We keep getting asked by university labs and robotics courses for a left robot hand they can order from our catalogue, put on a bench and program the same day. So: a five-fingered hand, about human size, on its own stand. It needs 21 joints, 16 of them driven separately, and fingers that also spread sideways. Each tip, thumb included, should press with 15 N as it closes, and open hand to fist should take no more than 1.5 s with nothing in it. People will leave it gripping for minutes, and it mustn't drop things if the power goes. Every fingertip has to feel touch, and should give a little when a student knocks it.

Palm no wider than 110 mm, stand no bigger than 150 mm square, 360 mm tall at most with the fingers up. Hand and stand together 1,550 g. It runs on 24 V and 72 W at most, with CAN, through one cable. It must stand by itself, but some labs will fix it to the bench. It also has to come off the stand and onto our arm adapter: two upright cheeks, 46 mm wide and 36 mm apart inside, each with two M3 clearance holes 22 mm apart, 13 mm below the underside of the hand. Dry indoor use only. A lab should be able to swap one broken finger without disturbing the others.

We expect 500 a year. It's a premium product, so function comes before cost, within reason. We have an ordinary machine shop, and the usual suppliers nearby for castings, sheet metal, plastics, rubber, printing, gears, springs, heat treatment, grinding, plating and electronics.

## Design

**1. What 15 N at a tip means**

- Sixteen drives for 21 joints leave five undriven: the tip joints, which must follow their neighbours. Each finger gets three drives and the thumb four.
- A finger is 42 + 31 + 27 = 100 mm from knuckle to tip. Its base joint needs 15 N × 0.100 m = 1.5 N·m, its middle joint 15 × 0.058 = 0.87 N·m, plus what it takes to turn the tip along with it.
- The thumb is 51 + 35 + 30 = 116 mm long. Its base needs 1.74 N·m. Its middle drive turns the tip as well, 1.25° for each degree when straight, so it needs 15 × (0.065 + 1.25 × 0.030) = 1.54 N·m.
- All four fingers pressing together put 14.2 N·m on the wrist joint.

**2. Screws in the palm, rigid rods to the fingers**

- *Motors at the joints* lose. A 12 mm gear motor gives 0.118 N·m, so the knuckle needs a further 13:1 in a finger 18 mm wide, and must draw current to hold unless that stage locks.
- *Tendons* from a forearm lose because the hand bolts straight to the adapter at its wrist, and a tendon only pulls.
- I use a No. 4-40 lead screw on every motor. Its lead is 0.635 mm, so the thread slope is 0.635/(π × 2.43) = 0.083, below greased bronze's friction of about 0.1. It holds a grip without current or brake. A ball screw would run back.
- At 36% efficiency, which allows for friction of 0.125, a 10 mm finger motor of 0.070 N·m gives 2π × 0.070 × 0.36/0.000635 = 249 N. The nut loses about 13% in its bore, which leaves 217 N. The 12 mm motor gives about 365 N at the rod.

**3. Two motors share bending and spreading**

Two nuts push ball-ended rods onto a crank behind the knuckle. Together they bend the finger; against each other they swing it by ±10°. With separate motors, bending alone would need 1.5/0.00525 = 286 N, more than a 10 mm motor gives, and the swing motor would idle during a grip.

The rear screws lie 10.8 mm apart, so two 10 mm motors span 20.8 mm and fit a finger pitch of 21.5 mm. Two 12 mm motors would need about 24.5 mm and set the outer fingers 9 mm further apart. The third motor, 12 mm, sits in front of the pair with 0.28 mm between cases.

**4. Carrying the middle bend past a moving knuckle**

The front screw pulls a bronze rod. Twin 1.5 mm links pass its pull to a crank in the second segment, and a hardened rocker leads them on a slant, clear of dead centre at any base bend. The rod's eye is its weakest section: 2 × 0.885 × 2 = 3.5 mm², or 103 MPa at 365 N. I estimate that the rocker carries up to 2.8 times the rod's force, so it is hardened 420 stainless with ground eyes.

**5. Tips that follow, and give**

A crossed link turns each tip with its middle joint. It is two like plates with a spring in their windows, preloaded to about 69 N, with 0.5 mm of travel either way. Then the pins take the load. A fingertip starts to yield at 69 × 4.1/22 = 13 N when straight, and at up to 18 N when bent. A return spring pulls each of the four fingertips straight, which takes 1 to 2 N off these figures, and takes up the play on the side that a grip loads.

**6. A thumb that places itself, then pinches**

Each thumb screw pushes a slotted nut, in which two hardened blocks on a crank pin slide. The rotation crank is 12 mm, the others 6.7 mm. The swing motor lies on the rotation axis; the base and middle motors lie head to tail in the thick segment.

**7. Torque, axis by axis**

| Axis | Needs | Gives |
|---|---|---|
| Finger base | 1.5 N·m | 2 × 217 N × 5.25 mm = 2.3 N·m straight, 3.3 N·m fully bent |
| Finger middle | up to about 300 N in the rod (estimate) | 365 N |
| Finger swing | places only | 217 N × 5.4 mm = 1.2 N·m from one rod |
| Thumb base | 1.74 N·m | 335 N × 6.7 mm × cos 24° = 2.05 N·m at the ends, about 1.8 after nut friction |
| Thumb middle | 1.54 N·m | 335 N × 5.5 mm = 1.8 N·m at the ends, about 1.6 after nut friction |
| Thumb rotation | places only | 278 N × 12 mm × cos 38° = 2.6 N·m at the ends |
| Thumb swing | places only | 278 N × 4.7 mm = 1.3 N·m at the ends |

F3-8M thrust bearings on both sides of each screw's collar take push and pull, so no motor shaft carries thrust.

**8. One frame carries, the shells only cover**

Load-bearing shells would let go of every finger each time they are opened. A ribbed 4 mm frame joins the fingers and thumb to the wrist instead, under 1.5 mm shells. Its most stressed strip, between cross beam and finger carriers, sees about 60 MPa. Each finger sits on its own carrier, located by a key and held by four M2 screws.

**9. Wrist and stand**

Two lugs under the collar have outer faces 46.8 mm wide and 36 mm apart, with M3 threads for the adapter, 22 mm apart and 13 mm below the collar. Their own screws leave 0.2 mm of shift, so they settle against its cheeks. The acetal pedestal has the same cheeks, so the stand is just another adapter. A push of 1.77 × 9.81 × 68/320 = 3.7 N at the top tips the free stand, so the plate has four corner holes for M5.

**10. Wires**

Sixteen motors with seven wires each would bring 112 wires to one board. A driver board on each finger and one for the thumb cut that to five short bus cables. Touch leads run close to the joint axes, with a slack loop behind each knuckle. Supply and CAN enter through a strain relief in the collar floor.

**How the pieces are made, at 500 hands**

- *Aluminium:* 23 different pieces, too many for casting dies at this volume, so all are milled, the round ones turned first. 6061 serves for frame, carriers, shells and tips, 7075 for the loaded joints. Inside corners get cutter radii. Pieces with nut bores are hard anodised.
- *Pedestal:* milled acetal.
- *Links:* laser-cut 301 spring steel with reamed eyes.
- *Rods:* flat 420 stainless (push) and phosphor bronze (pull), swaged round their balls.
- *Screws:* headed and rolled 304. *Nuts:* milled phosphor bronze.
- *Axles, pins, rocker, slide blocks:* hardened and ground 420.
- *Pads and tip caps:* press-moulded NBR.
- *Springs:* coiled from spring steel wire.
- *Bought:* motors, bearings, bushes, balls, dowels, touch modules.

**Assembly**

1. Pin each finger together from second segment to knuckle, with its links, rods and nuts.
2. Lower it into its carrier; press in the trunnions; fit screws, shims, motors and board.
3. Build the thumb's hub, housing and dome onto the frame.
4. Bolt on the fingers, then the wrist flange and boards.
5. Fit palm shell, knuckle cover and palm pad, then the thumb's segments.
6. Thread the supply cable through the loose collar, plug in the wires, close the back shell, fit the collar and mount the hand on its stand.

To swap a finger, free the strain relief, undo the collar's six screws and lift the hand out of the collar, which overlaps the shells by 4 mm. Then take off the back shell, peel off the palm pad, and, with the thumb straight and lowered, remove palm shell and knuckle cover. Four screws and one plug then free it.

**Check against the brief**

- 21 joints, 16 driven: met.
- 15 N at every tip: met on paper at the finger bases. **Missed** narrowly by the thumb at the ends of its travel: it has only 3 to 4% in hand, and its slide blocks take 0.1 × tan 24° = 4.5% at the base and 0.1 × tan 35° = 7% at the middle joint. Its base and middle motors need a higher rated torque before release. The finger middle joint rests on my estimate; both are to be tested. The thumb tip uses up its spring travel first, from about 10 N when straight.
- Fist in 1.5 s: the base's full travel is 12.3 mm at 10.6 mm/s, 1.16 s. I estimate 1.27 s for the middle joint. To be tested.
- Grip held for minutes, and without power: the screws lock on paper with the motors off, but only with friction of 0.1 against a slope of 0.083; to be tested under vibration. The motors count turns from a stop, so after a power loss each digit must home by opening, which releases the object. No digit may therefore home by itself when power returns: it must wait for an order, given once someone has hold of the object.
- Touch, and tips that give: met, about 5 to 7° at a fingertip.
- Palm 99.5 mm (limit 110), plate 136 mm (150), height 320 mm (360): met.
- About human size: the fingers are, but from collar to middle fingertip it is 320 − 83 = 237 mm, against about 190 mm for a man's hand, as the motors lie behind the screws. The buyer must say whether that will do.
- Programmed the same day: not shown. Firmware and a CAN command set have yet to be written, and tried on a newcomer.
- Mass 1,550 g: **missed**. I estimate 1,770 g, 14% over. The motors alone are 6 × 21 + 10 × 14 = 266 g and the base plate about as much; the plate is the first place to save. Taking all 220 g there would leave 46 g, a sheet under 1 mm thick, so the plate must shed part of it and the shells, which only cover, must be worked out in moulded nylon, at the price of tooling. Question to the buyer: may whatever then remains above 1,550 g stay?
- 24 V, 72 W, CAN, one cable: met by layout. The main controller must keep the total under 3 A; to be tested.
- Adapter, bench fixing, finger swap: met. The stand is free-standing, but only up to a push of about 3.7 N at the top, or 3.2 N once hand and stand are down to 1,550 g. A straight fingertip gives only from about 12 N, so a knock topples the hand first: each hand must come with two screw clamps that hold the plate to the bench in use, to be tested with all four fingers pressing. The model that follows still lacks these clamps, the lighter plate, the nylon shells and the stronger thumb motors; all four, the firmware, the buyer's answers on mass, size and thumb swing, and proof that no digit homes unasked hold up its release.
- Dry indoor use: suits it, as nothing is sealed.
- Cost: not costed.

Trade-offs I accept: the push rods' ball fits leave about 1 mm of play at a fingertip. Thumb swing gives only 8 to 9 N at the open tip, though its screw holds more; this one stays open, for if the buyer counts swing as closing, it misses 15 N and needs a stronger motor. Spread fingers can hit each other, so the controller must keep them apart. The motor ratings are what I ask of a supplier, and still have to be matched to a real unit.

design.py (build123d, millimetres) builds the pieces and their assembly, and ends with product, the parts list, where each made piece names the folder of its shop programs. Its other words: bodies: what moves as one, the first standing still; joins: how the copies of a body hold; joints: a tree, each at 0 in the pose drawn; stops: copies that meet at the end of a range; loops: pins that close a linkage; couples: gears, screws, belts and cables; springs: their two ends; order: each copy with the way it comes from, and how far; show: about six seconds of the product at work; yearly: how many are made in a year; spec: the ratings, loads, sizes and flows of such a product; drives: what moves each axis; tools: tool points with their payload; harnesses: wires and cables with their ends, holds and runs, cut to length. Part 1 of 3:

FILE: design.py
"""Left five-finger linkage hand, 21 joints and 16 drives, on its display stand."""

import cmath
import math
from bisect import bisect
from collections import defaultdict
from functools import cache
from itertools import accumulate

from build123d import *


FINGER_POSE = {"index": (-2, 16, 27), "middle": (-1, 55, 80), "ring": (3, 22, 26), "little": (7, 29, 21)}  # swing, base, middle
THUMB_POSE = (6, 60, 5, 24)  # rotation, swing, base, middle
# The controller keeps a finger off its neighbours, and lifts the thumb before it turns it up over the palm.
SWING_RANGE, BASE_RANGE, MIDDLE_RANGE = 10, 85.9, 101.9
THUMB_RANGES = ((-28, 48), (0, 90), (0, 48.5), (0, 69.3))

# ---- Fits: reamed holes for ground pins
PIN, AXLE, AXLE_SCREW, AXLE_THREAD = 2, 3, 1.6, 3.2
TIGHT, RUNNING, SEATED = -0.02, 0.03, -0.01  # seated: N7 for a bearing; the k5 journals that inner rings are pressed on are drawn at size
CLOSE = 0.02  # the running fit of link eyes and rockers
PIN_SEAT, LEAD_IN = PIN + TIGHT, 0.3  # for an ISO 8734 dowel; chamfer at the mouth of a seat
PITCHES = {1.6: 0.35, 2: 0.4, 3: 0.5, 8.5: 0.5}  # all fixing threads in metal get medium threadlocker
# Bushes, link eyes, slide blocks, nuts and thrust bearings are packed with lithium grease and MoS2.
SMALL_BUSH, AXLE_BUSH, THUMB_BUSH = (AXLE, 4, 2), (AXLE, 5, 2.4), (AXLE, 5, 3.5)  # bore, outside, length
SWING_BUSH, HUB_BUSH, BUSH_FLANGE = (5, 6, 3, 8), (12, 14, 3, 16), 0.5  # the same with a flange; its thickness
EAR = SWING_BUSH[2] - BUSH_FLANGE
THRUST_BEARING, HUB_BEARING = (3, 8, 3.5), (15, 21, 4)  # F3-8M and 6702
PIVOT_LENGTH, PIVOT_HEAD, PIVOT_PROUD = 4.3, 4, 0.4

# ---- Stand and wrist
PLATE, PLATE_RELIEF = (136, 136, 7), 4  # the underside is relieved between its rim and the pedestal
PLATE_HOLES = [(x, y) for x in (-57, 57) for y in (-57, 57)]
FOOT = (56, 62, 9)
FOOT_SCREWS, FOOT_SCREW_Z = [(x, y) for x in (-21, 21) for y in (-20, 20)], 3.5
RIBS_X, RIB = (-21, 0, 21), 4
LUG_INSIDE, LUG_PLATE, LUG_HEIGHT = 13, 5, 19
LUG_BOLTS_X, LUG_BOLT_Z = (-11, 11), 27
LUG_SCREWS = [(-24.5, 16.5), (24.5, 16.5)]
COLLAR_R, COLLAR_BORE_R, COLLAR_Z, COLLAR_TOP, COLLAR_FLOOR = 41, 39, 40, 83, 3
COLLAR_SCREW_Z, COLLAR_SCREW_ANGLES = 75, range(30, 360, 60)
WRIST_END, FLANGE_TOP, FLANGE_PLATE = 56.5, 79, 4
VENT, CABLE, CABLE_HOLE_X = 16, 5, 16  # in the collar's floor
RELIEF_HOLE, RELIEF_FLATS, RELIEF_PANEL, RELIEF_HEAD = 10, 9, 2, 13  # mounting of a 10 x 9 strain relief bushing

# ---- Palm: z, left, right, front, back, seam, fullness of front and back
PALM_ROWS = [(79, -37.2, 37.2, -38, 38, -4, 1.95, 2.05), (85, -37.4, 37.4, -38, 37.5, -4.5, 1.95, 2.05), (91, -39.5, 39, -37.5, 35.5, -7, 2.2, 2.2),
             (98, -44, 42.5, -37, 33, -11, 2.6, 2.5), (107, -48, 46.5, -36, 31.5, -14.5, 2.8, 2.8), (120, -49.5, 49, -34, 31, -16, 2.9, 3),
             (140, -49.75, 49.75, -31.5, 30.5, -16.5, 2.9, 3.2), (160, -49.5, 49.5, -29, 29, -16.5, 2.9, 3.5), (180, -48, 48, -27, 25.5, -16.5, 3, 3.8),
             (193, -46.8, 46.8, -26, 22.5, -16.5, 3.3, 4.6), (199, -46.2, 46.2, -25.3, 21, -16.5, 3.5, 5), (203, -45.8, 45.8, -23.8, 19.6, -16.5, 3.6, 5.2),
             (206, -45.5, 45.5, -21.6, 18.2, -16.5, 3.6, 5.3), (209, -45.2, 45.2, -20.8, 17.2, -16.5, 3.6, 5.4), (219, -45, 45, -20.6, 16.7, -16.5, 3.6, 5.4)]
SHELL_WALL, SEAM, COVER_SEAM_Z, RIM_Z = 1.5, 0.2, 176, 206
RIM = [(-52, 202), (-43, 202), (-32.25, 206), (-21.5, 202.5), (-10.75, 210), (0, 202.5), (10.75, 206), (21.5, 198), (32.25, 201), (43, 197), (52, 197)]  # x, z of the scallops
PALM_PAD = [(-37, 186, 10), (-37, 148, 10), (9, 141, 20), (13, 103, 11), (35, 103, 11), (41, 140, 60), (39, 187, 12), (-10, 199, 40)]  # x, z, corner
PAD_PROUD, PAD_SUNK, PAD_BORDER, PALM_RIB_PITCH, PALM_RIB_ARCH = 1.2, 0.3, 1.5, 2, 90
SIDE_SCREW_Y = -12.8
SIDE_SCREWS = [(-47.3, 181), (-49.1, 141.5), (47.3, 181), (48.6, 166), (48.4, 122)]  # x of the head, z
WRIST_SCREWS = [(-35.3, 84), (35.3, 84)]  # the same, in the palm shell
SIDE_BOSS = 1.8
PALM_SCREWS = [(27, 118, -31), (21.5, 153, -28.6), (-21.5, 153, -28.6), (21.5, 185.5, -25.5), (-21.5, 189, -25.3)]  # x, z, y of the head, under the pad
FRAME_BACK, FRAME_FRONT, FRAME_POSTS, FRAME_TOE, FRAME_FOOT_TOP = -10.8, -14.8, -22.8, -32.5, 88.2
FRAME_SPINES_X, FRAME_SPINE, FRAME_BEAM_Z = (4.7, 25), 4, (148, 156)  # ribs
FRAME_FOOT_SCREWS = [(-19, -15), (19, -15), (-10, -28), (10, -28)]

# ---- Finger: origin on the knuckle axis, x across, y to the back, z along the finger
FINGER_PITCH, KNUCKLE_Y = 21.5, -3.5
KNUCKLES = {"index": (-1.5 * FINGER_PITCH, 216), "middle": (-0.5 * FINGER_PITCH, 220), "ring": (0.5 * FINGER_PITCH, 216), "little": (1.5 * FINGER_PITCH, 211)}
HALF, CHANNEL, CHEEK = 9, 4.6, 2.3  # half widths of finger and link channel; outer cheek
MIDDLE_AXIS, TIP_AXIS, TIP_LENGTH = (-1.5, 42), (1.5, 31), 27
KNUCKLE_R = 7.4  # the round cheeks of a middle joint
SWING_Z, YOKE_HALF, YOKE_FRONT, YOKE_BACK, YOKE_BOTTOM = -18, 9.3, -15.1, 15.4, -11.5
LUGS_Y, YOKE_LUG, SPIGOT = (YOKE_FRONT, YOKE_BACK), 3.5, 4  # outer faces and thickness of the yoke's lugs; a trunnion's seat in them
KEEPER_Z = SWING_Z - 4.7  # a screw in each ear, whose head laps over the trunnion's end
EARS_Y = [y + math.copysign(BUSH_FLANGE + 0.05, y) for y in LUGS_Y]  # inner faces of the carrier's ears
CRANK, PULL_PIN = (6.6, -6.1), (-0.5, 11.2)  # the pins of the push rods and of the pull rod with the finger straight
ROCKER_PIVOT, ROCKER_PIN, ROCKER_EYE = (5.2, 16.5), (-2.2, 24.7), 2.7  # the rocker leads the pull pin on a slant, clear of dead centre at any base bend
MIDDLE_CRANK, LINK_HEEL, TIP_CRANK = (-3.1, 3.4), (-0.7, 7), (-4.4, 3.6)
PUSH_ROD, PULL_ROD, ROD_THICK, ROD_EYE = 32, 32, 2, 3.1
BALL, BALL_WIDTH, LINK_THICK = 4.5, 3.3, 1.5
LINK_GAP = BALL_WIDTH / 2 + 0.05  # half the room between the middle links, and in a nut's clevis
SCREW_AXES = [(-5.4, 7.3), (5.4, 7.3), (0, -2.6)]  # two for base bend and swing, one for the middle bend
NUT_BORE, NUT_LENGTH, NUT_LUG, NUT_SLOT, NUT_REACH = 8 + RUNNING, 12, 6, 6.1, 5.7
NUT_SKIRT, NUT_CHAMFER, HARD_COAT = 5.3, 0.2, 0.03  # a finger nut's length below its pin, and its broken edges; the hard anodised skin of every nut's bore
NUT_D = NUT_BORE - HARD_COAT - 0.04
CARRIER_TOP, CARRIER_NECK, CARRIER_BOTTOM, CARRIER_HALF, CARRIER_BACK = -18, -13, -56.5, 10.6, 12.3
CARRIER_SCREWS, KEY_HALF, KEY_HEIGHT = [(x, z) for x in (-7.8, 7.8) for z in (-51, -36)], 4.5, 1.6  # the key lies in a groove of the frame
WIRE_EXIT = (3.2, 25)  # x, z on the back of the first segment
RIB_PITCH, GROOVE, GROOVE_DEPTH, SKIN_PRELOAD = 1.5, 0.6, 0.25, 0.1

# ---- Sprung tip link: two like plates head to tail, with a spring in their windows
TIP_LINK_THICK, LINK_GIVE, LINK_GUIDE, LINK_COLLAR = 1.5, 0.5, (5.5, -2.1), 3.5  # give: each way, some 6 degrees at the tip
GUIDE_PIN = (PIN, 2 * TIP_LINK_THICK + 0.15, 3.2, 0.4)  # shank and head, diameter and length
SPRING_WIRE, SPRING_D, SPRING_COILS, SPRING_FREE, SPRING_FITTED = 1.1, 5.6, 4.5, 11.4, 9.5

# ---- Return spring: it pulls a fingertip straight, and so closes every fit from there to the screw on the side that a grip loads
RETURN_WIRE, RETURN_D, RETURN_COILS, RETURN_FREE, RETURN_FITTED = 0.6, 4, 25, 21.2, 27  # fitted: at half travel; 4 N at 24 with the finger straight, 12 N at 30 curled
RETURN_PIN, RETURN_EYE, EYE_HOLE = (6.6, 4.6), (4.4, -2.4), 1.5  # its hooks, in the second segment and on the tip

# ---- Drive: origin on the motor's mounting face, z along the shaft
SMALL_MOTOR, LARGE_MOTOR, MOTOR_LENGTH, ROTOR_RPM = 10, 12, 35, 52000  # diameters; length with gearhead and tail cap; unloaded speed
MOTOR_CAP, MOTOR_KEY, MOTOR_LEAD = (8, 2.5), (3, 2), 2.4  # diameter and length of the cap, size and depth of its hexagon socket; the lead leaves beside that
MOTOR_SHAFT, SHAFT_HEX, SHAFT_END = 2, 1.5, 5.7
SOCKET, SOCKET_END, SOCKET_PILOT, PILOT_END = SHAFT_HEX + 0.03, SHAFT_END + 0.15, SHAFT_HEX + 0.05, SHAFT_END + 1.2
NOSE_D, NOSE_THREAD, NOSE_END = 8.5, 3, 3.5
NOSE_PITCH = PITCHES[NOSE_D]
SHIM = (6, 8, 0.2)  # picked from a set to leave 0.02 of end play when the motor is tight on its face
COLLAR_D, COLLAR_WIDTH = 4.6, 1
SCREW_COLLAR = NOSE_END + SHIM[2] + THRUST_BEARING[2]
SCREW_SEAT = SCREW_COLLAR + COLLAR_WIDTH + THRUST_BEARING[2]
NUT_FLOOR, SCREW_THREAD, SCREW_END, LONG_SCREW_END = SCREW_SEAT + 1, SCREW_SEAT + 1.5, 33.5, 38.5
SCREW_D, LEAD = 2.845, 0.635  # No. 4-40 UNC

# ---- Thumb: each screw pushes a slotted nut, in which two blocks on a crank pin slide
THUMB_X, THUMB_Z, THUMB_SWING_Y = -21.5, 116, -26
THUMB_CRANK, THUMB_OFFSET, HUB_CRANK, HUB_OFFSET = 6.7, 11, 12, 16.3  # crank radius, and distance of the screw from the joint
YOKE_NUT, SLIDE, BLADE, CRANK_HUB, CRANK_BOSS, OVERRUN = 11, (4, 1.7), 2.5, 3.7, 2.1, 0.25  # overrun: from the end of a range to the nut's stop
PRONGS, LONG_PRONGS = 7, 8.25  # a yoke nut's reach from its screw, for the short cranks and for the hub's
AXLE_WAIST = (2.8, 6)  # diameter and length of the relief between a thumb axle's two seats
DISC_BACK, DISC_FRONT, HUB_FRONT, HUB_CRANK_Y, HUB_PIN_Y, HUB_END = -16, -17.5, -36.5, -4.7, -7, 1.2
HUB_SEAT, HUB_FLATS, HUB_SLEEVE, HUB_RING = 13.6, 12.2, 16, HUB_CRANK_Y + NUT_SLOT / 2
HUB_SHOULDER = HUB_RING - BUSH_FLANGE - 0.05
DOME_R, DOME_WALL, DOME_SHOULDER, DOME_FRONT = 23.5, 1.5, -21, -40
DOME_SCREWS, DOME_SCREW_Y = [(6, -5), (6, 5)], -38
HOUSING_SCREWS, HOUSING_DOWELS, HOUSING_FOOT = [(-3, -24.5), (14, -24.5), (17, 2)], [(5.5, -24.8), (20, -5)], 4
HUB_FORK, NECK, NECK_HALF, TONGUE, CORE_FORK, CORE_HALF, CORE_BOSS = 5.55, 29, 5, 3.3, 8.5, 10.5, 12
THUMB_REST, NECK_RISE = 25, 3.5  # elevation of the thick segment when open; height of its axis over the bracket
THUMB_FIRST, THUMB_TIP_AXIS, THUMB_TIP_LENGTH, THUMB_HALF = 51, (1.5, 35), 30, 10
THUMB_ANCHOR, THUMB_LINK_X, THUMB_CHEEK_X = (3.8, 4.2), -3.5, -5.7
THUMB_SCREW_X, THUMB_MOTOR_Z = 5.4, 22.4
THUMB_SHELL_SCREWS = [(-2, 11), (1.5, 17)]
THUMB_ROWS = [(z, -half, half, front, back, (front + back) / 2, 3, 4.2) for z, half, front, back in
              [(-14, 7, 4.5, 13), (-13, 10.3, 1.5, 15.8), (-10.5, 12.3, -2.5, 17.5), (-5, 12.9, -7.5, 17.8), (2, 13.4, -10, 17.9), (15, 14, -11.5, 18),
               (32, 14, -11, 18), (45, 13.6, -9.5, 17.9), (57, 13, -6, 17.8), (61.5, 12.5, -4, 17.6), (64, 10.5, -2, 15.9), (65, 7, 1, 13)]]
THUMB_WALL = 1.2
TIP_ROWS = [(-5, 9, -9, 8.7, 4), (5, 9, -9.3, 8.5, 4), (12, 8.8, -9.2, 8.3, 3.3), (18, 8, -6.8, 8.1, 2.8), (23, 6.4, -2.8, 7.8, 2.4), (26, 3.7, 1.2, 7, 2.1), (27, 1.2, 3.6, 5.6, 2)]

# ---- Boards: outline, thickness and holes
FINGER_BOARD, FINGER_BOARD_HOLES, FINGER_BOARD_AT = (21.2, 42, 1), [(0, 17.5), (0, 11.5)], (14.5, -65)  # y, z on the carrier
THUMB_BOARD, THUMB_BOARD_HOLES, THUMB_BOARD_AT = (38, 25, 1), [(-16, 9.5), (16, -9.5)], (16, 101)  # x, z on the frame
MAIN_BOARD, MAIN_BOARD_HOLES, MAIN_BOARD_Y = (50, 30, 1.6), [(-20, 5), (22, -11.5), (-2, -11.5)], 9
POWER_BOARD, POWER_BOARD_HOLES = (50, 36, 1.6), [(-21, 9), (21.5, -9.5), (2, -13)]
BOARD_HOLE, SHORT_POST, LONG_POST = 2.2, 5, 15
FINGER_SOCKETS = [(5.4, -17.6, 0), (-5.4, -17.6, 0), (4.95, -1.5, 0), (-4.95, -1.5, 0), (5.5, 5.3, 180)]  # x, y, angle: three motors, bus, sensor
THUMB_SOCKETS = [(-13.7, -8.5, 180), (7.9, -8.5, 180), (-6, 8.5, 0), (13.6, 8.5, 0), (12.6, 1.8, 0), (4, 8.5, 0)]  # four motors, bus, sensor
MAIN_SOCKETS, MAIN_FEED = [(x, 11, 0) for x in (-19.2, -10.35, 0, 10.35, 19.2)], (-18, -1, -90)  # index, middle, thumb, ring and little finger
POWER_INLET, POWER_FEED = (-16, 3.75, -90), (18, -4, 90)
FLANGE_WINDOWS = [(-31, 2, 6, 16), (0.5, 15, 30, 26)]  # x, y, width, length: for the feed cable, and for air

REAMED = (PIN_SEAT, PIN + RUNNING, AXLE + TIGHT, AXLE + CLOSE, AXLE + RUNNING, SMALL_BUSH[1] + TIGHT, AXLE_BUSH[1] + TIGHT, SWING_BUSH[1] + TIGHT, NUT_BORE)
BORED = (THRUST_BEARING[1], HUB_BUSH[1] + TIGHT, HUB_BEARING[1] + SEATED)


# ======== Sketch and feature helpers
CUT, KEEP = Mode.SUBTRACT, Mode.INTERSECT


def outline(*corners):
    """A face through corners (u, v) or (u, v, corner radius)."""
    spots, edges, ends = [complex(*c[:2]) for c in corners], [], []
    flat = lambda p: (p.real, p.imag)
    for k, (corner, p) in enumerate(zip(corners, spots)):
        a, b = ((q - p) / abs(q - p) for q in (spots[k - 1], spots[(k + 1) % len(spots)]))
        radius, half = corner[2] if len(corner) > 2 else 0, abs(cmath.phase(a / b)) / 2
        ends.append([p + way * radius / math.tan(half) for way in (a, b)])
        if radius:
            crown = p + (a + b) / abs(a + b) * radius * (1 / math.sin(half) - 1)
            edges.append(Edge.make_three_point_arc(flat(ends[-1][0]), flat(crown), flat(ends[-1][1])))
    edges += [Edge.make_line(flat(ends[k - 1][1]), flat(ends[k][0])) for k in range(len(ends)) if abs(ends[k - 1][1] - ends[k][0]) > 1e-6]
    return Face(Wire(edges))


def belt(*wheels):
    """A face inside a belt that runs anticlockwise round circles (u, v, radius); a negative radius is a hollow."""
    flat, spans, edges = lambda p: (p.real, p.imag), [], []
    for (u0, v0, r0), (u1, v1, r1) in zip(wheels, wheels[1:] + wheels[:1]):
        a, b = complex(u0, v0), complex(u1, v1)
        way = (b - a) / abs(b - a) * cmath.rect(1, math.asin((r0 - r1) / abs(b - a)))
        spans.append((a - 1j * way * r0, b - 1j * way * r1, way))
    for k, (start, end, _) in enumerate(spans):
        if abs(start - spans[k - 1][1]) > 1e-6:
            edges.append(Edge.make_tangent_arc(flat(spans[k - 1][1]), flat(spans[k - 1][2]), flat(start)))
        edges.append(Edge.make_line(flat(start), flat(end)))
    return Face(Wire(edges))


def block(u0, u1, v0, v1, radius=0):
    return outline((u0, v0, radius), (u1, v0, radius), (u1, v1, radius), (u0, v1, radius))


def disc(u, v, d):
    return Pos(u, v) * Face(Wire.make_circle(d / 2))


def along_x(face, x0, x1, mode=Mode.ADD):
    """Extrudes a face drawn in y and z."""
    return extrude(Plane.YZ.offset(x0) * face, x1 - x0, dir=(1, 0, 0), mode=mode)


def along_y(face, y0, y1, mode=Mode.ADD):
    """Extrudes a face drawn in x and z."""
    return extrude(Plane.XZ.offset(-y0) * face, y1 - y0, dir=(0, 1, 0), mode=mode)


def along_z(face, z0, z1, mode=Mode.ADD):
    """Extrudes a face drawn in x and y."""
    return extrude(Plane.XY.offset(z0) * face, z1 - z0, dir=(0, 0, 1), mode=mode)


def both_sides(face, x0, x1, mode=Mode.ADD):
    along_x(face, x0, x1, mode)
    along_x(face, -x1, -x0, mode)


def facing(at, way):
    """The place at a point whose z axis looks along way."""
    return Plane(at, z_dir=way).location


def turned(*corners, at=Location(), mode=Mode.ADD):
    """Revolves an outline of (radius, z) about the z axis of a place."""
    return revolve(at * (Plane.XZ * outline(*corners)), Axis(at), mode=mode)


def tapped(at, out, d, depth):
    """A blind thread under a face that looks along out, with its core hole three pitches deeper."""
    core, floor = (d - PITCHES[d]) / 2, -depth - 3 * PITCHES[d]
    turned((0, 0), (d / 2, 0), (d / 2, -depth), (core, -depth), (core, floor), (0, floor), at=facing(at, out), mode=CUT)


def countersunk(at, out, d, depth, above=2):
    """The seat of an ISO 10642 screw whose head ends at a point."""
    head, cutter, clear = 1.12 * d, 1.25 * d, d / 2 + 0.1
    turned((0, above), (cutter, above), (cutter, cutter - head), (clear, clear - head), (clear, -depth), (0, -depth), at=facing(at, out), mode=CUT)


def lead_in(at, out, d):
    """The chamfer at the mouth of a bore."""
    turned((0, 0), (d / 2 + LEAD_IN, 0), (d / 2 - LEAD_IN, -2 * LEAD_IN), (0, -2 * LEAD_IN), at=facing(at, out), mode=CUT)


def cross_bore(y, z, d, x0, x1):
    """A seat along x with a lead-in at both ends."""
    along_x(disc(y, z, d), x0, x1, CUT)
    lead_in((x0, y, z), (-1, 0, 0), d)
    lead_in((x1, y, z), (1, 0, 0), d)


def drive_seat(at, floor, mouth):
    """In a row: a motor's M8.5 x 0.5 thread, the bore of two thrust bearings, a wall that centres the screw, and the nut's bore from its floor to its mouth."""
    nose, seat, guide, bore = NOSE_D / 2, THRUST_BEARING[1] / 2, (THRUST_BEARING[0] + RUNNING) / 2, NUT_BORE / 2
    turned((0, 0), (nose + 0.15, 0), (nose, 0.15), (nose, NOSE_END), (seat, NOSE_END), (seat, SCREW_SEAT), (guide, SCREW_SEAT), (guide, floor), (bore, floor),
           (bore, mouth - LEAD_IN), (bore + LEAD_IN, mouth), (0, mouth), at=at, mode=CUT)


def hexagon(across):
    return outline(*((p.real, p.imag) for p in (spun((across / math.sqrt(3), 0), 60 * k) for k in range(6))))


def shaft_socket():
    """A broached hexagon for the end of a motor's shaft, with chip room under it."""
    along_z(hexagon(SOCKET), NOSE_END, SOCKET_END, CUT)
    along_z(disc(0, 0, SOCKET_PILOT), NOSE_END, PILOT_END, CUT)


# ======== Sculpted skins
def even(rows, count):
    """Rows at even steps, on curves that pass through the given ones and never overshoot them."""
    steps = [math.hypot(b[0] - a[0], max(abs(v - u) for u, v in zip(a[1:5], b[1:5]))) for a, b in zip(rows, rows[1:])]
    rates = [[(v - u) / h for u, v in zip(a, b)] for a, b, h in zip(rows, rows[1:], steps)]
    slopes = [rates[0], *([2 * p * q / (p + q) if p * q > 0 else 0 for p, q in zip(a, b)] for a, b in zip(rates, rates[1:])), rates[-1]]
    run, out = [0, *accumulate(steps)], []
    for i in range(count):
        k = min(bisect(run, s := i * run[-1] / (count - 1)), len(steps)) - 1
        t, h = (s - run[k]) / steps[k], steps[k]
        out.append([(1 + 2 * t) * (1 - t) ** 2 * a + t * (1 - t) ** 2 * h * p + t * t * (3 - 2 * t) * b + t * t * (t - 1) * h * q
                    for a, b, p, q in zip(rows[k], rows[k + 1], slopes[k], slopes[k + 1])])
    return out


def quarter(a, b, fullness, count, least):
    """Points on a quarter of a full ellipse from (a, 0) to (0, b), closer together where it bends; its radius is nowhere under least."""
    fine = []
    for t in (math.pi / 4 * (1 - math.cos(k * math.pi / 200)) for k in range(201)):
        u, v = abs(math.cos(t)) ** (2 / fullness), math.sin(t) ** (2 / fullness)
        normal = complex(u ** (fullness - 1) / (a - least), v ** (fullness - 1) / (b - least))
        fine.append(complex((a - least) * u, (b - least) * v) + least * normal / abs(normal))
    chords = [q - p for p, q in zip(fine, fine[1:])]
    run = [0, *accumulate(abs(c) + a / 12 * abs(cmath.phase(c / before)) for before, c in zip([1j] + chords, chords))]
    spots = [(bisect(run, s := run[-1] * k / count) - 1, s) for k in range(count)]
    return [fine[i] + chords[i] * (s - run[i]) / (run[i + 1] - run[i]) for i, s in spots] + fine[-1:]


def skin(rows, grown=0.0, rings=16, points=6, least=0, past=0, lift=lambda x, z: 0):
    """A smooth solid along z through rows (z, left, right, front, back, widest y, fullness of front and back), grown along its normals.
    past: how far its ends run on, for the room inside an open shell."""
    grid = []
    for z, left, right, front, back, widest, full_front, full_back in even(rows, rings):
        half, centre = (right - left) / 2, complex((right + left) / 2, widest)
        side = [p.conjugate() for p in quarter(half, widest - front, full_front, points, least)][:0:-1] + quarter(half, back - widest, full_back, points, least)
        ring = [centre + p for p in side + [-p.conjugate() for p in side[-2:0:-1]]]
        grid.append([Vector(p.real, p.imag, z + lift(p.real, z)) for p in ring[2 * points:] + ring[:2 * points]])
    wires = []
    for i, ring in enumerate(grid):
        rises = [b - a for a, b in zip(grid[max(i - 1, 0)], grid[min(i + 1, rings - 1)])]
        moved = [p + (ring[(k + 1) % len(ring)] - ring[k - 1]).cross(rises[k]).normalized() * grown for k, p in enumerate(ring)]
        if i in (0, rings - 1):
            moved = [Vector(p.X, p.Y, moved[0].Z + (past if i else -past)) for p in moved]
        wires.append(Wire([Edge.make_spline(moved, periodic=True, parameters=list(range(len(moved) + 1)))]))
    return Solid.make_loft(wires)


def eased(t):
    return (1 - math.cos(math.pi * min(max(t, 0), 1))) / 2


def rim_height(x):
    (x0, z0), (x1, z1) = next(pair for pair in zip(RIM, RIM[1:]) if x <= pair[1][0])
    return z0 + (z1 - z0) * eased((x - x0) / (x1 - x0))


@cache
def palm_skin(grown=0.0):
    """The top rows rise and fall with the rim, which raises a knuckle before each finger."""
    return skin(PALM_ROWS, grown, 44, 16, 3, -grown, lambda x, z: (rim_height(x) - RIM_Z) * eased((z - 178) / 22) * eased((PALM_ROWS[-1][0] - z) / 11))


@cache
def thumb_skin(grown=0.0):
    return skin(THUMB_ROWS, grown, 36, 6)


@cache
def tip_skin(half, length, grown=0.0):
    stretched = lambda z: z if z < 6 else z + (length - TIP_LENGTH) * (z - 5) / (TIP_LENGTH - 5)
    return skin([(stretched(z), -a * half / HALF, a * half / HALF, front, back, (front + back) / 2, n, n) for z, a, front, back, n in TIP_ROWS], grown, 20, 5)


def beside_seam(side):
    """All behind (1) or before (-1) the seam of the shells, as a face in y and z."""
    line = [(row[5] + side * SEAM / 2, row[0]) for row in even(PALM_ROWS, 24)]
    line = [(line[0][0], line[0][1] - 6), *line, (line[-1][0], line[-1][1] + 6)]
    corners = [line[-1], (side * 60, line[-1][1]), (side * 60, line[0][1]), line[0]]
    return Face(Wire([Edge.make_spline([Vector(*p) for p in line]), *(Edge.make_line(p, q) for p, q in zip(corners, corners[1:]))]))


def above_rim():
    line = [(x, rim_height(x)) for x in range(RIM[0][0], RIM[-1][0] + 1, 2)]
    corners = [line[-1], (line[-1][0], 230), (line[0][0], 230), line[0]]
    return Face(Wire([Edge.make_spline([Vector(*p) for p in line]), *(Edge.make_line(p, q) for p, q in zip(corners, corners[1:]))]))


# ======== Linkages: points in the plane of a finger are complex numbers y + iz
def spun(point, degrees):
    return complex(*point) * cmath.rect(1, math.radians(degrees))


def angle_of(ratio):
    return math.degrees(cmath.phase(ratio))


def meeting(a, reach_a, b, reach_b, side):
    """Where two links from a and b meet."""
    gap = abs(b - a)
    along = (reach_a ** 2 - reach_b ** 2 + gap ** 2) / (2 * gap)
    return a + (b - a) / gap * complex(along, side * math.sqrt(reach_a ** 2 - along ** 2))


MIDDLE_LINK = complex(*MIDDLE_AXIS) + complex(*MIDDLE_CRANK) - complex(*ROCKER_PIN)
HEEL = MIDDLE_LINK + complex(*LINK_HEEL) - complex(*MIDDLE_CRANK)
TOE = complex(*PULL_PIN) - complex(*ROCKER_PIN)
ROCKER = math.dist(ROCKER_PIVOT, ROCKER_PIN)
TIP_LINK = abs(complex(*TIP_AXIS) + complex(*TIP_CRANK) - complex(*LINK_HEEL))
THUMB_LINK = abs(complex(*THUMB_TIP_AXIS) + complex(*TIP_CRANK) - complex(*THUMB_ANCHOR))


def finger_linkage(bend):
    """Pull pin, rocker pin, crank pin, heel pin and tip pin on the first segment, and the tip's angle, at a middle bend."""
    crank, tip_axis = (complex(*MIDDLE_AXIS) + spun(p, bend) for p in (MIDDLE_CRANK, TIP_AXIS))
    rocker = meeting(complex(*ROCKER_PIVOT), ROCKER, crank, abs(MIDDLE_LINK), 1)
    toe, heel = (rocker + end * (crank - rocker) / MIDDLE_LINK for end in (TOE, HEEL))
    tip_pin = meeting(tip_axis, math.hypot(*TIP_CRANK), heel, TIP_LINK, -1)
    return toe, rocker, crank, heel, tip_pin, angle_of((tip_pin - tip_axis) / spun(TIP_CRANK, bend))


def return_hooks(bend):
    """The pin and the eye that a return spring hangs on, on the second segment."""
    return complex(*RETURN_PIN), complex(*TIP_AXIS) + spun(RETURN_EYE, finger_linkage(bend)[-1])


def thumb_linkage(bend):
    """The tip pin about the thumb's middle axis, and the tip's angle."""
    tip_axis = spun(THUMB_TIP_AXIS, bend)
    tip_pin = meeting(tip_axis, math.hypot(*TIP_CRANK), complex(*THUMB_ANCHOR), THUMB_LINK, -1)
    return tip_pin, angle_of((tip_pin - tip_axis) / spun(TIP_CRANK, bend))


# ======== Stand and wrist
def make_base_plate():
    width, depth, thick = PLATE
    with BuildPart() as plate:
        along_z(block(-width / 2, width / 2, -depth / 2, depth / 2, 4), 0, thick)
        chamfer(plate.edges().group_by(Axis.Z)[-1], 0.4)
        along_z(block(-52, 52, -52, 52, 9) - block(-FOOT[0] / 2, FOOT[0] / 2, -FOOT[0] / 2, FOOT[0] / 2, 4), 0, PLATE_RELIEF, CUT)
        for x, y in PLATE_HOLES:
            turned((0, 0), (2.75, 0), (2.75, thick - 2), (4.75, thick - 2), (4.75, thick), (0, thick), at=Pos(x, y), mode=CUT)
        for x, y in FOOT_SCREWS:
            turned((0, 0), (3.25, 0), (3.25, FOOT_SCREW_Z), (1.7, FOOT_SCREW_Z), (1.7, thick), (0, thick), at=Pos(x, y), mode=CUT)
    return plate.part


def make_pedestal():
    width, depth, foot = FOOT
    top, wall = COLLAR_Z - PLATE[2] - 0.4, LUG_INSIDE + LUG_PLATE
    with BuildPart() as pedestal:
        along_z(block(-width / 2, width / 2, -depth / 2, depth / 2), 0, foot)
        for side in (-1, 1):
            rib = outline(*((side * y, *rest) for y, *rest in [(wall, 0), (38, 0), (38, foot - 2), (36, foot), (depth / 2, foot, 3.2), (26, top), (wall, top)]))
            along_x(rib, RIBS_X[0] - RIB / 2, RIBS_X[-1] + RIB / 2)
            for left, right in zip(RIBS_X, RIBS_X[1:]):
                along_y(block(left + RIB / 2, right - RIB / 2, foot, top + 5, 2.2), *sorted((side * (wall + RIB), side * 40)), CUT)
                along_y(block(left + RIB / 2, right - RIB / 2, 0, top), *sorted((side * depth / 2, side * 40)), CUT)
        for x in LUG_BOLTS_X:
            along_y(disc(x, LUG_BOLT_Z - PLATE[2], 3.5), -depth, depth, CUT)
        for x, y in FOOT_SCREWS:
            along_z(disc(x, y, 2.3), 0, 7, CUT)
    return pedestal.part


def make_wrist_lug():
    outside = LUG_INSIDE + LUG_PLATE
    with BuildPart() as lug:
        along_x(outline((LUG_INSIDE, 0), (LUG_INSIDE, -LUG_HEIGHT), (outside + 0.5, -LUG_HEIGHT), (27, 0)), -30, 30)
        along_y(outline((-29.5, 0), (-25, -LUG_HEIGHT), (25, -LUG_HEIGHT), (29.5, 0)), 0, 30, KEEP)
        along_z(block(-23.4, 23.4, outside, 30), -LUG_HEIGHT, 0, CUT)
        for x in LUG_BOLTS_X:  # the hand's M3 mounting threads
            along_y(disc(x, LUG_BOLT_Z - COLLAR_Z, 3), 0, 30, CUT)
        for x, y in LUG_SCREWS:
            tapped((x, y, 0), (0, 0, 1), 3, 6)
    return lug.part


def radial(degrees, radius, z):
    way = Vector(1, 0, 0).rotate(Axis.Z, degrees)
    return way * radius + (0, 0, z), way


def make_collar():
    height, ledge = COLLAR_TOP - COLLAR_Z, WRIST_END - COLLAR_Z
    with BuildPart() as collar:
        turned((VENT / 2, 0), (COLLAR_R, 0, 2), (COLLAR_R, height - 0.8), (COLLAR_R - 0.8, height), (COLLAR_BORE_R + 0.4, height), (COLLAR_BORE_R, height - 0.4),
               (COLLAR_BORE_R, ledge), (COLLAR_BORE_R - 1, ledge), (COLLAR_BORE_R - 1, COLLAR_FLOOR), (VENT / 2, COLLAR_FLOOR))
        along_z(Pos(CABLE_HOLE_X, 0) * (disc(0, 0, RELIEF_HOLE) & block(-RELIEF_HOLE, RELIEF_HOLE, -RELIEF_FLATS / 2, RELIEF_FLATS / 2)), 0, COLLAR_FLOOR, CUT)
        along_z(disc(CABLE_HOLE_X, 0, RELIEF_HEAD + 1), 0, COLLAR_FLOOR - RELIEF_PANEL, CUT)
        for degrees in COLLAR_SCREW_ANGLES:
            countersunk(*radial(degrees, COLLAR_R - 0.2, COLLAR_SCREW_Z - COLLAR_Z), 2, 3)
        for x, y in LUG_SCREWS:
            for side in (-1, 1):
                along_z(disc(x, side * y, 3.4), 0, COLLAR_FLOOR, CUT)
    return collar.part


def make_wrist_flange():
    height, outside = FLANGE_TOP - WRIST_END, COLLAR_BORE_R - 0.03
    ceiling = height - FLANGE_PLATE
    with BuildPart() as flange:
        turned((0, height), (0, ceiling), (35, ceiling), (35, 15), (37.5, 12.5), (37.5, 0), (outside - 0.4, 0), (outside, 0.4), (outside, height))
        for degrees in COLLAR_SCREW_ANGLES:
            tapped(*radial(degrees, COLLAR_BORE_R, COLLAR_SCREW_Z - WRIST_END), 2, 4.8)
        for x, y, width, length in FLANGE_WINDOWS:
            along_z(block(x - width / 2, x + width / 2, y - length / 2, y + length / 2, 2.5), ceiling, height, CUT)
        for x, y in FRAME_FOOT_SCREWS:
            along_z(disc(x, y, 3.2), ceiling, height, CUT)
        for x, y in [(-x, y) for x, y in POWER_BOARD_HOLES] + [(x, y + MAIN_BOARD_Y) for x, y in MAIN_BOARD_HOLES]:
            along_z(disc(x, y, 2), ceiling, height, CUT)
    return flange.part


# ======== Palm: origin on the wrist's axis, heights from the table
def inner_face(x):
    """Where the frame meets a shell's boss, behind a side screw's head."""
    return x - math.copysign(SIDE_BOSS, x)


def make_palm_frame():
    low, high = FRAME_BEAM_Z
    with BuildPart() as frame:
        along_y(outline((-30, FLANGE_TOP), (29, FLANGE_TOP), (29, 95, 5), (41, 112, 5), (41, 152), (43.5, 157), (43.5, 183.5), (10, 183.5), (10, 187.5), (-32, 187.5), (-32, 184.5),
                        (-43.5, 184.5), (-43.5, 138), (-34.5, 138, 4), (-34.5, 104, 5), (-30, 93, 5)), FRAME_FRONT, FRAME_BACK)
        for x, z in SIDE_SCREWS:
            along_y(block(math.copysign(40, x), inner_face(x), z - 3.5, z + 3.5), FRAME_FRONT, FRAME_BACK)
        along_y(block(*(inner_face(x) for x, _ in WRIST_SCREWS), FLANGE_TOP, FRAME_FOOT_TOP), FRAME_FRONT, FRAME_BACK)
        along_y(block(-27, 27, FLANGE_TOP, FRAME_FOOT_TOP), FRAME_POSTS, FRAME_FRONT)
        along_y(block(-13.5, 13.5, FLANGE_TOP, FRAME_FOOT_TOP), FRAME_TOE, FRAME_POSTS)
        along_y(block(-36, 36, low, high, 3), FRAME_POSTS, FRAME_FRONT)
        for x in FRAME_SPINES_X:
            along_y(block(x - FRAME_SPINE / 2, x + FRAME_SPINE / 2, FRAME_FOOT_TOP, low), FRAME_POSTS, FRAME_FRONT)
        for x, z, _ in PALM_SCREWS:
            along_y(belt((x, z, 2.9), (x, z - 5, 2.9)), FRAME_FRONT, FRAME_BACK)
            along_y(disc(x, z, 5.6), FRAME_POSTS, FRAME_FRONT)
        fillet([e for e in frame.edges().filter_by(Axis.Y) if abs(e.length - (FRAME_FRONT - FRAME_POSTS)) < 0.01 and e.center().X > 0 and e.center().Z < high and e.is_interior], 2.1)
        along_y(disc(THUMB_X, THUMB_Z, 25), FRAME_FRONT - 0.8, FRAME_FRONT)
        for window in (block(9, 21, 91, 144.5, 4.2), block(-24, 0, 133, 145, 4.2), block(29.5, 38, 128, 145, 4.2)):
            along_y(window, FRAME_POSTS, FRAME_BACK, CUT)
        along_y(disc(THUMB_X, THUMB_Z, HUB_BEARING[1] + SEATED), FRAME_FRONT, FRAME_BACK, CUT)  # seat of a 6702 bearing
        along_y(disc(THUMB_X, THUMB_Z, 19.5), FRAME_POSTS, FRAME_BACK, CUT)
        lead_in((THUMB_X, FRAME_BACK, THUMB_Z), (0, 1, 0), HUB_BEARING[1] + SEATED)
        for x, z in KNUCKLES.values():
            bottom, half = z + CARRIER_BOTTOM, KEY_HALF + 0.025
            along_y(block(x - half, x + half, bottom - MOTOR_LENGTH - 0.8, z, 3.1), FRAME_BACK - KEY_HEIGHT - 0.1, FRAME_BACK, CUT)  # for the key and the front motor
            along_y(block(x - 5.2, x + 5.2, bottom + NUT_FLOOR, z, 2.1), FRAME_FRONT, FRAME_BACK, CUT)  # for the front nut
            for dx, dz in CARRIER_SCREWS:
                along_y(disc(x + dx, z + dz, 2.2), FRAME_FRONT, FRAME_BACK, CUT)
        for x, z in [(THUMB_X + x, THUMB_Z + z) for x, z in HOUSING_SCREWS] + [(THUMB_BOARD_AT[0] - x, THUMB_BOARD_AT[1] + z) for x, z in THUMB_BOARD_HOLES]:
            along_y(disc(x, z, 2), FRAME_FRONT, FRAME_BACK, CUT)
        for x, z in HOUSING_DOWELS:
            along_y(disc(THUMB_X + x, THUMB_Z + z, PIN_SEAT), FRAME_FRONT, FRAME_BACK, CUT)
        for x, z, _ in PALM_SCREWS:
            tapped((x, FRAME_POSTS, z), (0, -1, 0), 2, 6)
        for x, z in SIDE_SCREWS + WRIST_SCREWS:
            tapped((inner_face(x), SIDE_SCREW_Y, z), (x, 0, 0), 2, 5.4)
        for x, y in FRAME_FOOT_SCREWS:
            tapped((x, y, FLANGE_TOP), (0, 0, -1), 3, 6.8)
    return frame.part


def make_back_shell():
    bump = facing((THUMB_X, 0, THUMB_Z - 2), (0, 1, 0))
    with BuildPart() as room:
        add(palm_skin(-SHELL_WALL))
        for x, z in SIDE_SCREWS:
            face, wall = inner_face(x), x + math.copysign(2, x)
            along_y(outline((face, z - 3.5), (wall, z - 24), (wall, z + 24), (face, z + 3.5)), -20, 30, CUT)
    with BuildPart() as shell:
        add(palm_skin())
        turned((0, 20), (13.5, 20), (11.5, 40.5, 6), (0, 40.5), at=bump)
        fillet(shell.edges(Select.LAST).filter_by(GeomType.BSPLINE), 2.6)
        add(room.part, mode=CUT)
        turned((0, 15), (11, 15), (10.5, 39.2, 4.2), (0, 39.2), at=bump, mode=CUT)  # room for the swing motor and its lead
        along_x(beside_seam(1), -60, 60, KEEP)
        along_y(above_rim(), -60, 60, CUT)
        for x, z in SIDE_SCREWS:
            countersunk((x, SIDE_SCREW_Y, z), (x, 0, 0), 2, 4)
    return shell.part


@cache
def palm_front():
    """The palm side in one, before it is parted under the knuckles."""
    axis = facing((THUMB_X, 0, THUMB_Z), (0, 1, 0))
    opening = Plane((THUMB_X, DOME_SHOULDER, THUMB_Z), x_dir=(1, -0.8, 0), z_dir=(-0.8, -1, 0)) * block(-23, 23.5, -19, 21.5, 13)
    with BuildPart() as room:
        add(palm_skin(-SHELL_WALL))
        for x, z, _ in PALM_SCREWS:
            turned((0, 0), (3, 0), (12, 20), (0, 20), at=facing((x, FRAME_POSTS, z), (0, -1, 0)), mode=CUT)
        for x, z in WRIST_SCREWS:
            face, wall = inner_face(x), x + math.copysign(5, x)
            along_y(outline((face, z - 10), (wall, z - 10), (wall, z + 10), (face, z + 3)), -30, 0, CUT)
    with BuildPart() as recess:
        along_y(outline(*PALM_PAD), -45, -18)
        add(palm_skin(-PAD_SUNK), mode=CUT)
    with BuildPart() as window:
        extrude(opening, 50, both=True)
        split(bisect_by=Plane.XZ.offset(19), keep=Keep.TOP)
    with BuildPart() as front:
        add(palm_skin())
        revolve(axis * (Plane.XZ * dome_section(DOME_R + 1.9, -34, -10)), Axis(axis))  # ball of the thumb
        add(room.part, mode=CUT)
        revolve(axis * (Plane.XZ * dome_section(DOME_R + 0.6, DOME_FRONT - 0.6, -9)), Axis(axis), mode=CUT)
        along_x(beside_seam(-1), -60, 60, KEEP)
        along_y(above_rim(), -60, 60, CUT)
        add(window.part, mode=CUT)
        add(recess.part, mode=CUT)
        for x, z, y in PALM_SCREWS:
            countersunk((x, y, z), (0, -1, 0), 2, 10, 4)
        for x, z in WRIST_SCREWS:
            countersunk((x, SIDE_SCREW_Y, z), (x, 0, 0), 2, 4)
    return front.part


def make_palm_shell():
    with BuildPart() as shell:
        add(palm_front())
        split(bisect_by=Plane.XY.offset(COVER_SEAM_Z - SEAM / 2), keep=Keep.BOTTOM)
    return shell.part


def make_knuckle_cover():
    with BuildPart() as cover:
        add(palm_front())
        split(bisect_by=Plane.XY.offset(COVER_SEAM_Z + SEAM / 2), keep=Keep.TOP)
    return cover.part


def palm_pad_outline(inset=0.0):
    return Face(outline(*PALM_PAD).outer_wire().offset_2d(-1 - inset))


def make_palm_pad():
    field, arch = palm_pad_outline(PAD_BORDER), lambda z: disc(0, z - PALM_RIB_ARCH, 2 * PALM_RIB_ARCH)
    ribs = [face for z in range(111, 194, PALM_RIB_PITCH) for face in ((field & arch(z + 0.8)) - arch(z)).faces()]
    with BuildPart() as grooves:
        along_y(Sketch(ribs), -45, -18)
        add(palm_skin(PAD_PROUD - 0.35), mode=CUT)
    with BuildPart() as pad:
        along_y(palm_pad_outline(), -45, -18)
        add(palm_skin(PAD_PROUD), mode=KEEP)
        add(palm_skin(-PAD_SUNK), mode=CUT)
        add(grooves.part, mode=CUT)
    return pad.part


# ======== Finger
def make_finger_carrier():
    front, (front_ear, back_ear), waist, ear = FRAME_BACK - KNUCKLE_Y, EARS_Y, 6.7, 4.3
    floor, web, under_lug, chin = CARRIER_BOTTOM + NUT_FLOOR, SCREW_AXES[1][0] - NUT_SLOT / 2, KEEPER_Z - 1, KEEPER_Z - 2.3
    with BuildPart() as carrier:
        along_z(outline((-CARRIER_HALF, front), (CARRIER_HALF, front), (CARRIER_HALF, CARRIER_BACK, 4.5), (-CARRIER_HALF, CARRIER_BACK, 4.5)), CARRIER_BOTTOM, CARRIER_TOP)
        along_z(belt((-5.5, front, 0), (5.5, front, 0), (*SCREW_AXES[2], 5.5)), CARRIER_TOP, CARRIER_NECK)
        along_z(block(-KEY_HALF, KEY_HALF, front - KEY_HEIGHT, front), CARRIER_BOTTOM, floor)
        for low, high in ((-47.5, -39.5), (-32.5, 0)):
            both_sides(block(-12, 1.5, low, high, 3.5), waist, CARRIER_HALF, CUT)
        along_x(outline((front, CARRIER_TOP), (front_ear - EAR, CARRIER_TOP), (front_ear - EAR, chin), (front_ear, chin), (front, SWING_Z - 8.4)), -waist, waist)
        along_z(block(-10, 10, -25, front_ear) - block(-waist, waist, front_ear - EAR, 0, 2.3), chin, CARRIER_TOP, CUT)
        along_z(outline((-5.7, front_ear, 1.7), (5.7, front_ear, 1.7), (4.9, front, 2.05), (-4.9, front, 2.05)), -30, CARRIER_TOP, CUT)
        along_x(outline((CARRIER_BACK, under_lug), (back_ear + EAR, under_lug), (back_ear + EAR, -31), (FINGER_BOARD_AT[0], -31),
                        (FINGER_BOARD_AT[0], CARRIER_BOTTOM), (CARRIER_BACK, CARRIER_BOTTOM)), -web, web)
        along_x(block(YOKE_BACK - YOKE_LUG - 0.2, CARRIER_BACK, under_lug, CARRIER_TOP), -web, web, CUT)
        along_y(disc(0, SWING_Z, 2 * ear), front_ear - EAR, front_ear)
        along_y(belt((0, SWING_Z, ear), (-web, -27, 0), (web, -27, 0)), back_ear, back_ear + EAR)
        for y in (front_ear - EAR, back_ear):
            along_y(disc(0, SWING_Z, SWING_BUSH[1] + TIGHT), y, y + EAR, CUT)
            along_y(disc(0, KEEPER_Z, AXLE_SCREW), y, y + EAR, CUT)
        for x, y in SCREW_AXES:
            drive_seat(Pos(x, y, CARRIER_BOTTOM), NUT_FLOOR, (CARRIER_TOP if x else CARRIER_NECK) - CARRIER_BOTTOM)
            along_y(block(x - NUT_SLOT / 2, x + NUT_SLOT / 2, floor, 0, 1.6), *((y, CARRIER_BACK) if x else (front, y)), CUT)
        for x, z in CARRIER_SCREWS:
            tapped((x, front, z), (0, -1, 0), 2, 4.8)
        for _, z in FINGER_BOARD_HOLES:
            tapped((0, FINGER_BOARD_AT[0], FINGER_BOARD_AT[1] + z), (0, 1, 0), 2, 3.8)
    return carrier.part


def make_nut():  # a piston with a clevis
    low, high, radius = -NUT_SKIRT, NUT_LENGTH - NUT_SKIRT, NUT_D / 2
    with BuildPart() as nut:
        along_z(disc(0, 0, 2 * radius) & block(-5, 5, -5, 3), low, high)
        along_z(block(-NUT_LUG / 2, NUT_LUG / 2, 0, NUT_REACH + 2.2), -2.3, 2.3)
        along_z(block(-LINK_GAP, LINK_GAP, 2.1, 12, 1.55), low, high, CUT)
        along_z(block(-5, 5, 2.1, 12), 2.3, high, CUT)
        chamfer([edge for end in (0, -1) for edge in nut.edges().group_by(Axis.Z)[end]], NUT_CHAMFER)
        along_z(disc(0, 0, SCREW_D), low, high, CUT)
        lead_in((0, 0, low), (0, 0, -1), SCREW_D)
        along_x(disc(NUT_REACH, 0, PIN_SEAT), -NUT_LUG, NUT_LUG, CUT)
    return nut.part


def lead_screw(end):  # its collar lies between two thrust bearings
    journal, top = THRUST_BEARING[0] / 2, SCREW_COLLAR + COLLAR_WIDTH
    with BuildPart() as screw:
        turned((0, NOSE_END), (journal, NOSE_END), (journal, SCREW_COLLAR), (COLLAR_D / 2, SCREW_COLLAR), (COLLAR_D / 2, top), (journal, top),
               (journal, NUT_FLOOR - 0.3), (SCREW_D / 2, NUT_FLOOR - 0.2), (SCREW_D / 2, end), (0, end))
        shaft_socket()
    return screw.part


def make_lead_screw():
    return lead_screw(SCREW_END)


def make_long_lead_screw():
    return lead_screw(LONG_SCREW_END)

def ball_rod(length, shank, eye, swaged):
    """A flat rod along x whose two like eyes are swaged round balls."""
    with BuildPart() as rod:
        for face in (shank, eye, Pos(length, 0) * Rot(0, 0, 180) * eye):
            along_z(face, -ROD_THICK / 2, ROD_THICK / 2)
        fillet([e for e in rod.edges().filter_by(Axis.Z) if 1 < min(e.center().X, length - e.center().X) < ROD_EYE], 1.5)
        with Locations((0, 0), (length, 0)):
            if swaged:
                Sphere((BALL + RUNNING) / 2, mode=CUT)
            else:
                Hole((BALL + RUNNING) / 2)
    return rod.part


def make_push_rod(swaged=True):
    half, bow = 1.2, 0.4
    shank = outline((0, -half), (15, bow - half, 4), (PUSH_ROD, -half), (PUSH_ROD, half), (15, bow + half, 4), (0, half))
    return ball_rod(PUSH_ROD, shank, disc(0, 0, 2 * ROD_EYE), swaged)


def make_pull_rod(swaged=True):
    return ball_rod(PULL_ROD, block(0, PULL_ROD, -1.4, 1.4), belt((0, 0, ROD_EYE + 0.05), (-0.9, 0, 2.9)), swaged)


def make_knuckle_yoke():
    (front, back), wall, neck = LUGS_Y, 13.15, 2.8
    side = belt((front, YOKE_BOTTOM, 0), (back, YOKE_BOTTOM, 0), (back - 14, -2.2, 14), (10.2, 6.8, 1.6), (0, 0, -6), (front, -9.4, 0))
    back_lug = belt((0, SWING_Z, 3.8), (3.8, -7, 0), (-3.8, -7, 0))
    with BuildPart() as yoke:
        along_x(side, -YOKE_HALF, YOKE_HALF)
        along_z(outline((-YOKE_HALF, front, 3), (YOKE_HALF, front, 3), (YOKE_HALF, back, 4), (-YOKE_HALF, back, 4)), YOKE_BOTTOM, 10, KEEP)
        along_z(block(-CHANNEL, CHANNEL, -5, 8), -9, 10, CUT)
        along_z(block(-CHANNEL, CHANNEL, front + YOKE_LUG - 0.4, -0.3, 2.1), YOKE_BOTTOM, 10, CUT)  # leaves a bridge under the axle
        both_sides(belt((-4, -7.5, 0), (3.3, -7.5, 0), (0, 0, 3.3)), CHANNEL, HALF - 2.5)
        along_z(outline((-7.4, 3.3, 2.05), (7.4, 3.3, 2.05), (8.15, wall, 1.8), (-8.15, wall, 1.8)), YOKE_BOTTOM, 10, CUT)
        along_y(block(-5.8, 5.8, -1, 15, 3), 10, back, CUT)
        along_y(belt((0, SWING_Z, 4), (5, YOKE_BOTTOM, 0), (-5, YOKE_BOTTOM, 0)), front, front + YOKE_LUG)
        along_y(back_lug, back - 2, back)
        along_y(back_lug & block(-neck, neck, -30, 0), back - YOKE_LUG, back)  # narrower between the push rods
        along_z(block(-5, 5, back - YOKE_LUG, wall) - block(neck, 9, 5, wall, 2.05) - block(-9, -neck, 5, wall, 2.05), YOKE_BOTTOM, -7)
        along_y(disc(0, SWING_Z, SPIGOT + TIGHT), -20, 20, CUT)
        cross_bore(0, 0, AXLE + TIGHT, 2.5 - HALF, HALF - 2.5)
    return yoke.part


def headed_pin(d, length, head, height):
    with BuildPart() as pin:
        turned((0, -length), (d / 2 - 0.2, -length), (d / 2, 0.2 - length), (d / 2, 0), (head / 2, 0), (head / 2, height), (0, height))
    return pin.part


def make_trunnion():  # pressed into the yoke up to its shoulder and kept there by a screw in the ear
    return headed_pin(SPIGOT, YOKE_LUG, SWING_BUSH[0], SWING_BUSH[2])


def make_pivot_pin():  # pressed into a cheek up to its head
    return headed_pin(AXLE, PIVOT_LENGTH, PIVOT_HEAD, PIVOT_PROUD)


def make_guide_pin():  # pressed flush into one plate of a tip link; its head keeps the other on
    return headed_pin(*GUIDE_PIN)


def make_rocker(stock=0.0):  # hardened, and ground in its eyes
    half = BALL_WIDTH / 2
    with BuildPart() as rocker:
        along_z(belt((0, 0, ROCKER_EYE), (ROCKER, 0, ROCKER_EYE)), -half, half)
        for x in (0, ROCKER):
            along_z(disc(x, 0, AXLE + CLOSE - 2 * stock), -half, half, CUT)
            lead_in((x, 0, half), (0, 0, 1), AXLE + CLOSE)
    return rocker.part


def make_middle_link():
    """From the pull rod's pin past the rocker's, at the origin, to the crank's; its heel carries the tip link."""
    length = abs(MIDDLE_LINK)
    toe, heel = (end / MIDDLE_LINK * length for end in (TOE, HEEL))
    with BuildPart() as link:
        along_z(belt((toe.real, toe.imag, 2.3), (0, -1.6, 3.2), (heel.real, heel.imag, 2.1), (length, 0, 2.8), (0, 0, ROCKER_EYE)), 0, LINK_THICK)
        along_z(disc(0, 0, AXLE + TIGHT), 0, LINK_THICK, CUT)
        along_z(disc(length, 0, AXLE + CLOSE), 0, LINK_THICK, CUT)
        for end in (toe, heel):
            along_z(disc(end.real, end.imag, PIN_SEAT), 0, LINK_THICK, CUT)
    return link.part


def link_plate(length):
    """Half of the link that couples a tip to its middle joint: an eye, a slot for the other plate's pin, the spring's window, and its own pin."""
    (x, y), middle, half, side = LINK_GUIDE, length / 2, SPRING_FITTED / 2, SPRING_D / 2 + 0.1
    end = [(half, -side), (half, -0.7), (half - 1.8, -0.6, 0.4), (half - 1.8, 0.6, 0.4), (half, 0.7), (half, side)]
    with BuildPart() as plate:
        along_z(belt((0, 0, 2), (x - 0.5, y, 2.15), (length - x, y, 2.2), (middle + 7.3, 1.6, -1.2), (middle + 5, side + 0.25, 1), (middle - 5, side + 0.25, 1),
                     (middle - 7.3, 1.6, -1.2), (4, 2.4, -2)), 0, TIP_LINK_THICK)
        along_z(Pos(middle, 0) * outline(*end, *((-u, -v, *radius) for u, v, *radius in end)), 0, TIP_LINK_THICK, CUT)
        along_z(belt(*((x + way * (LINK_GIVE - 0.1), y, PIN / 2 + 0.1) for way in (-1, 1))), 0, TIP_LINK_THICK, CUT)
        along_z(disc(0, 0, PIN + CLOSE), 0, TIP_LINK_THICK, CUT)
        along_z(disc(length - x, y, PIN_SEAT), 0, TIP_LINK_THICK, CUT)
    return plate.part


def make_tip_link():
    return link_plate(TIP_LINK)


def make_tip_spring():
    return make_ring(SPRING_D - 2 * SPRING_WIRE, SPRING_D, SPRING_FITTED)


def make_return_spring():
    return make_ring(RETURN_D - 2 * RETURN_WIRE, RETURN_D, RETURN_FITTED)


def make_first_segment():
    (y, z), floor, tongue = MIDDLE_AXIS, 2.8, SCREW_AXES[1][0] - BALL_WIDTH / 2
    with BuildPart() as segment:
        along_x(belt((0, 0, 5.5), (9, 10, 0), (9, z - 0.1, 0), (y - 4, z - 0.1, 0), (y - 4, 36.2, 0), (-3.5, 35, 0), (-3.5, 15.5, 0), (-9, 14.3, 0), (-9, 12.5, 0)), -HALF, HALF)
        along_x(disc(y, z, 7.9), -HALF, HALF)
        along_z(outline((-HALF, -9, 2), (HALF, -9, 2), (HALF, 9, 4.5), (-HALF, 9, 4.5)), -10, 50, KEEP)
        along_y(block(2.4 - HALF, HALF - 2.4, -10, 5.2, 1.55), -10, 10, CUT)
        along_x(belt((*CRANK, 2.4), (9, 10, 0), (floor, 10, 0), (floor + 2.4, CRANK[1], 2.4)), -tongue, tongue)
        along_y(block(-CHANNEL, CHANNEL, 0, 50), -10, floor, CUT)
        along_y(block(CHEEK - HALF, HALF - CHEEK, z - 10.5, 55, 2.1), -10, 7.2, CUT)
        along_y(block(-CHANNEL, CHANNEL, 23, 50, 2.1), -10, 7.2, CUT)
        along_y(block(-LINK_GAP, LINK_GAP, ROCKER_PIVOT[1] - ROCKER_EYE - 1.5, 30, 1.55), -10, ROCKER_PIVOT[0] + ROCKER_EYE + 0.1, CUT)
        along_y(block(-LINK_GAP, LINK_GAP, PULL_PIN[1] - 4, 30, 1.55), -10, floor + 0.8, CUT)
        along_x(disc(*ROCKER_PIVOT, AXLE + TIGHT), -7, HALF, CUT)  # blind on the thumb's side
        cross_bore(0, 0, AXLE_BUSH[1] + TIGHT, -HALF, HALF)
        along_x(disc(*CRANK, PIN_SEAT), -HALF, HALF, CUT)
        along_x(disc(y, z, AXLE + TIGHT), -HALF, HALF, CUT)
        along_y(belt((WIRE_EXIT[0], WIRE_EXIT[1] - 2, 1.3), (WIRE_EXIT[0], WIRE_EXIT[1] + 2, 1.3)), 0, 10, CUT)
    return segment.part


def tip_end(half, axis):
    """Narrows the end of a second segment to the head that its tip straddles."""
    y, z = axis
    both_sides(outline((-10, z - 6.2), (y - 2, z - 6.2, 1.6), (y, z - 4), (y + 4, z - 0.1), (12, z - 0.1), (12, z + 9), (-10, z + 9)), half - CHEEK - 0.1, half, CUT)
    both_sides(disc(y, z, 8.6), half - CHEEK - 0.1, half, CUT)
    along_x(belt((y, z, 4), (y + 1.2, z + 1, 4.8)), CHEEK + 0.1 - half, half - CHEEK - 0.1)
    cross_bore(y, z, SMALL_BUSH[1] + TIGHT, CHEEK + 0.1 - half, half - CHEEK - 0.1)
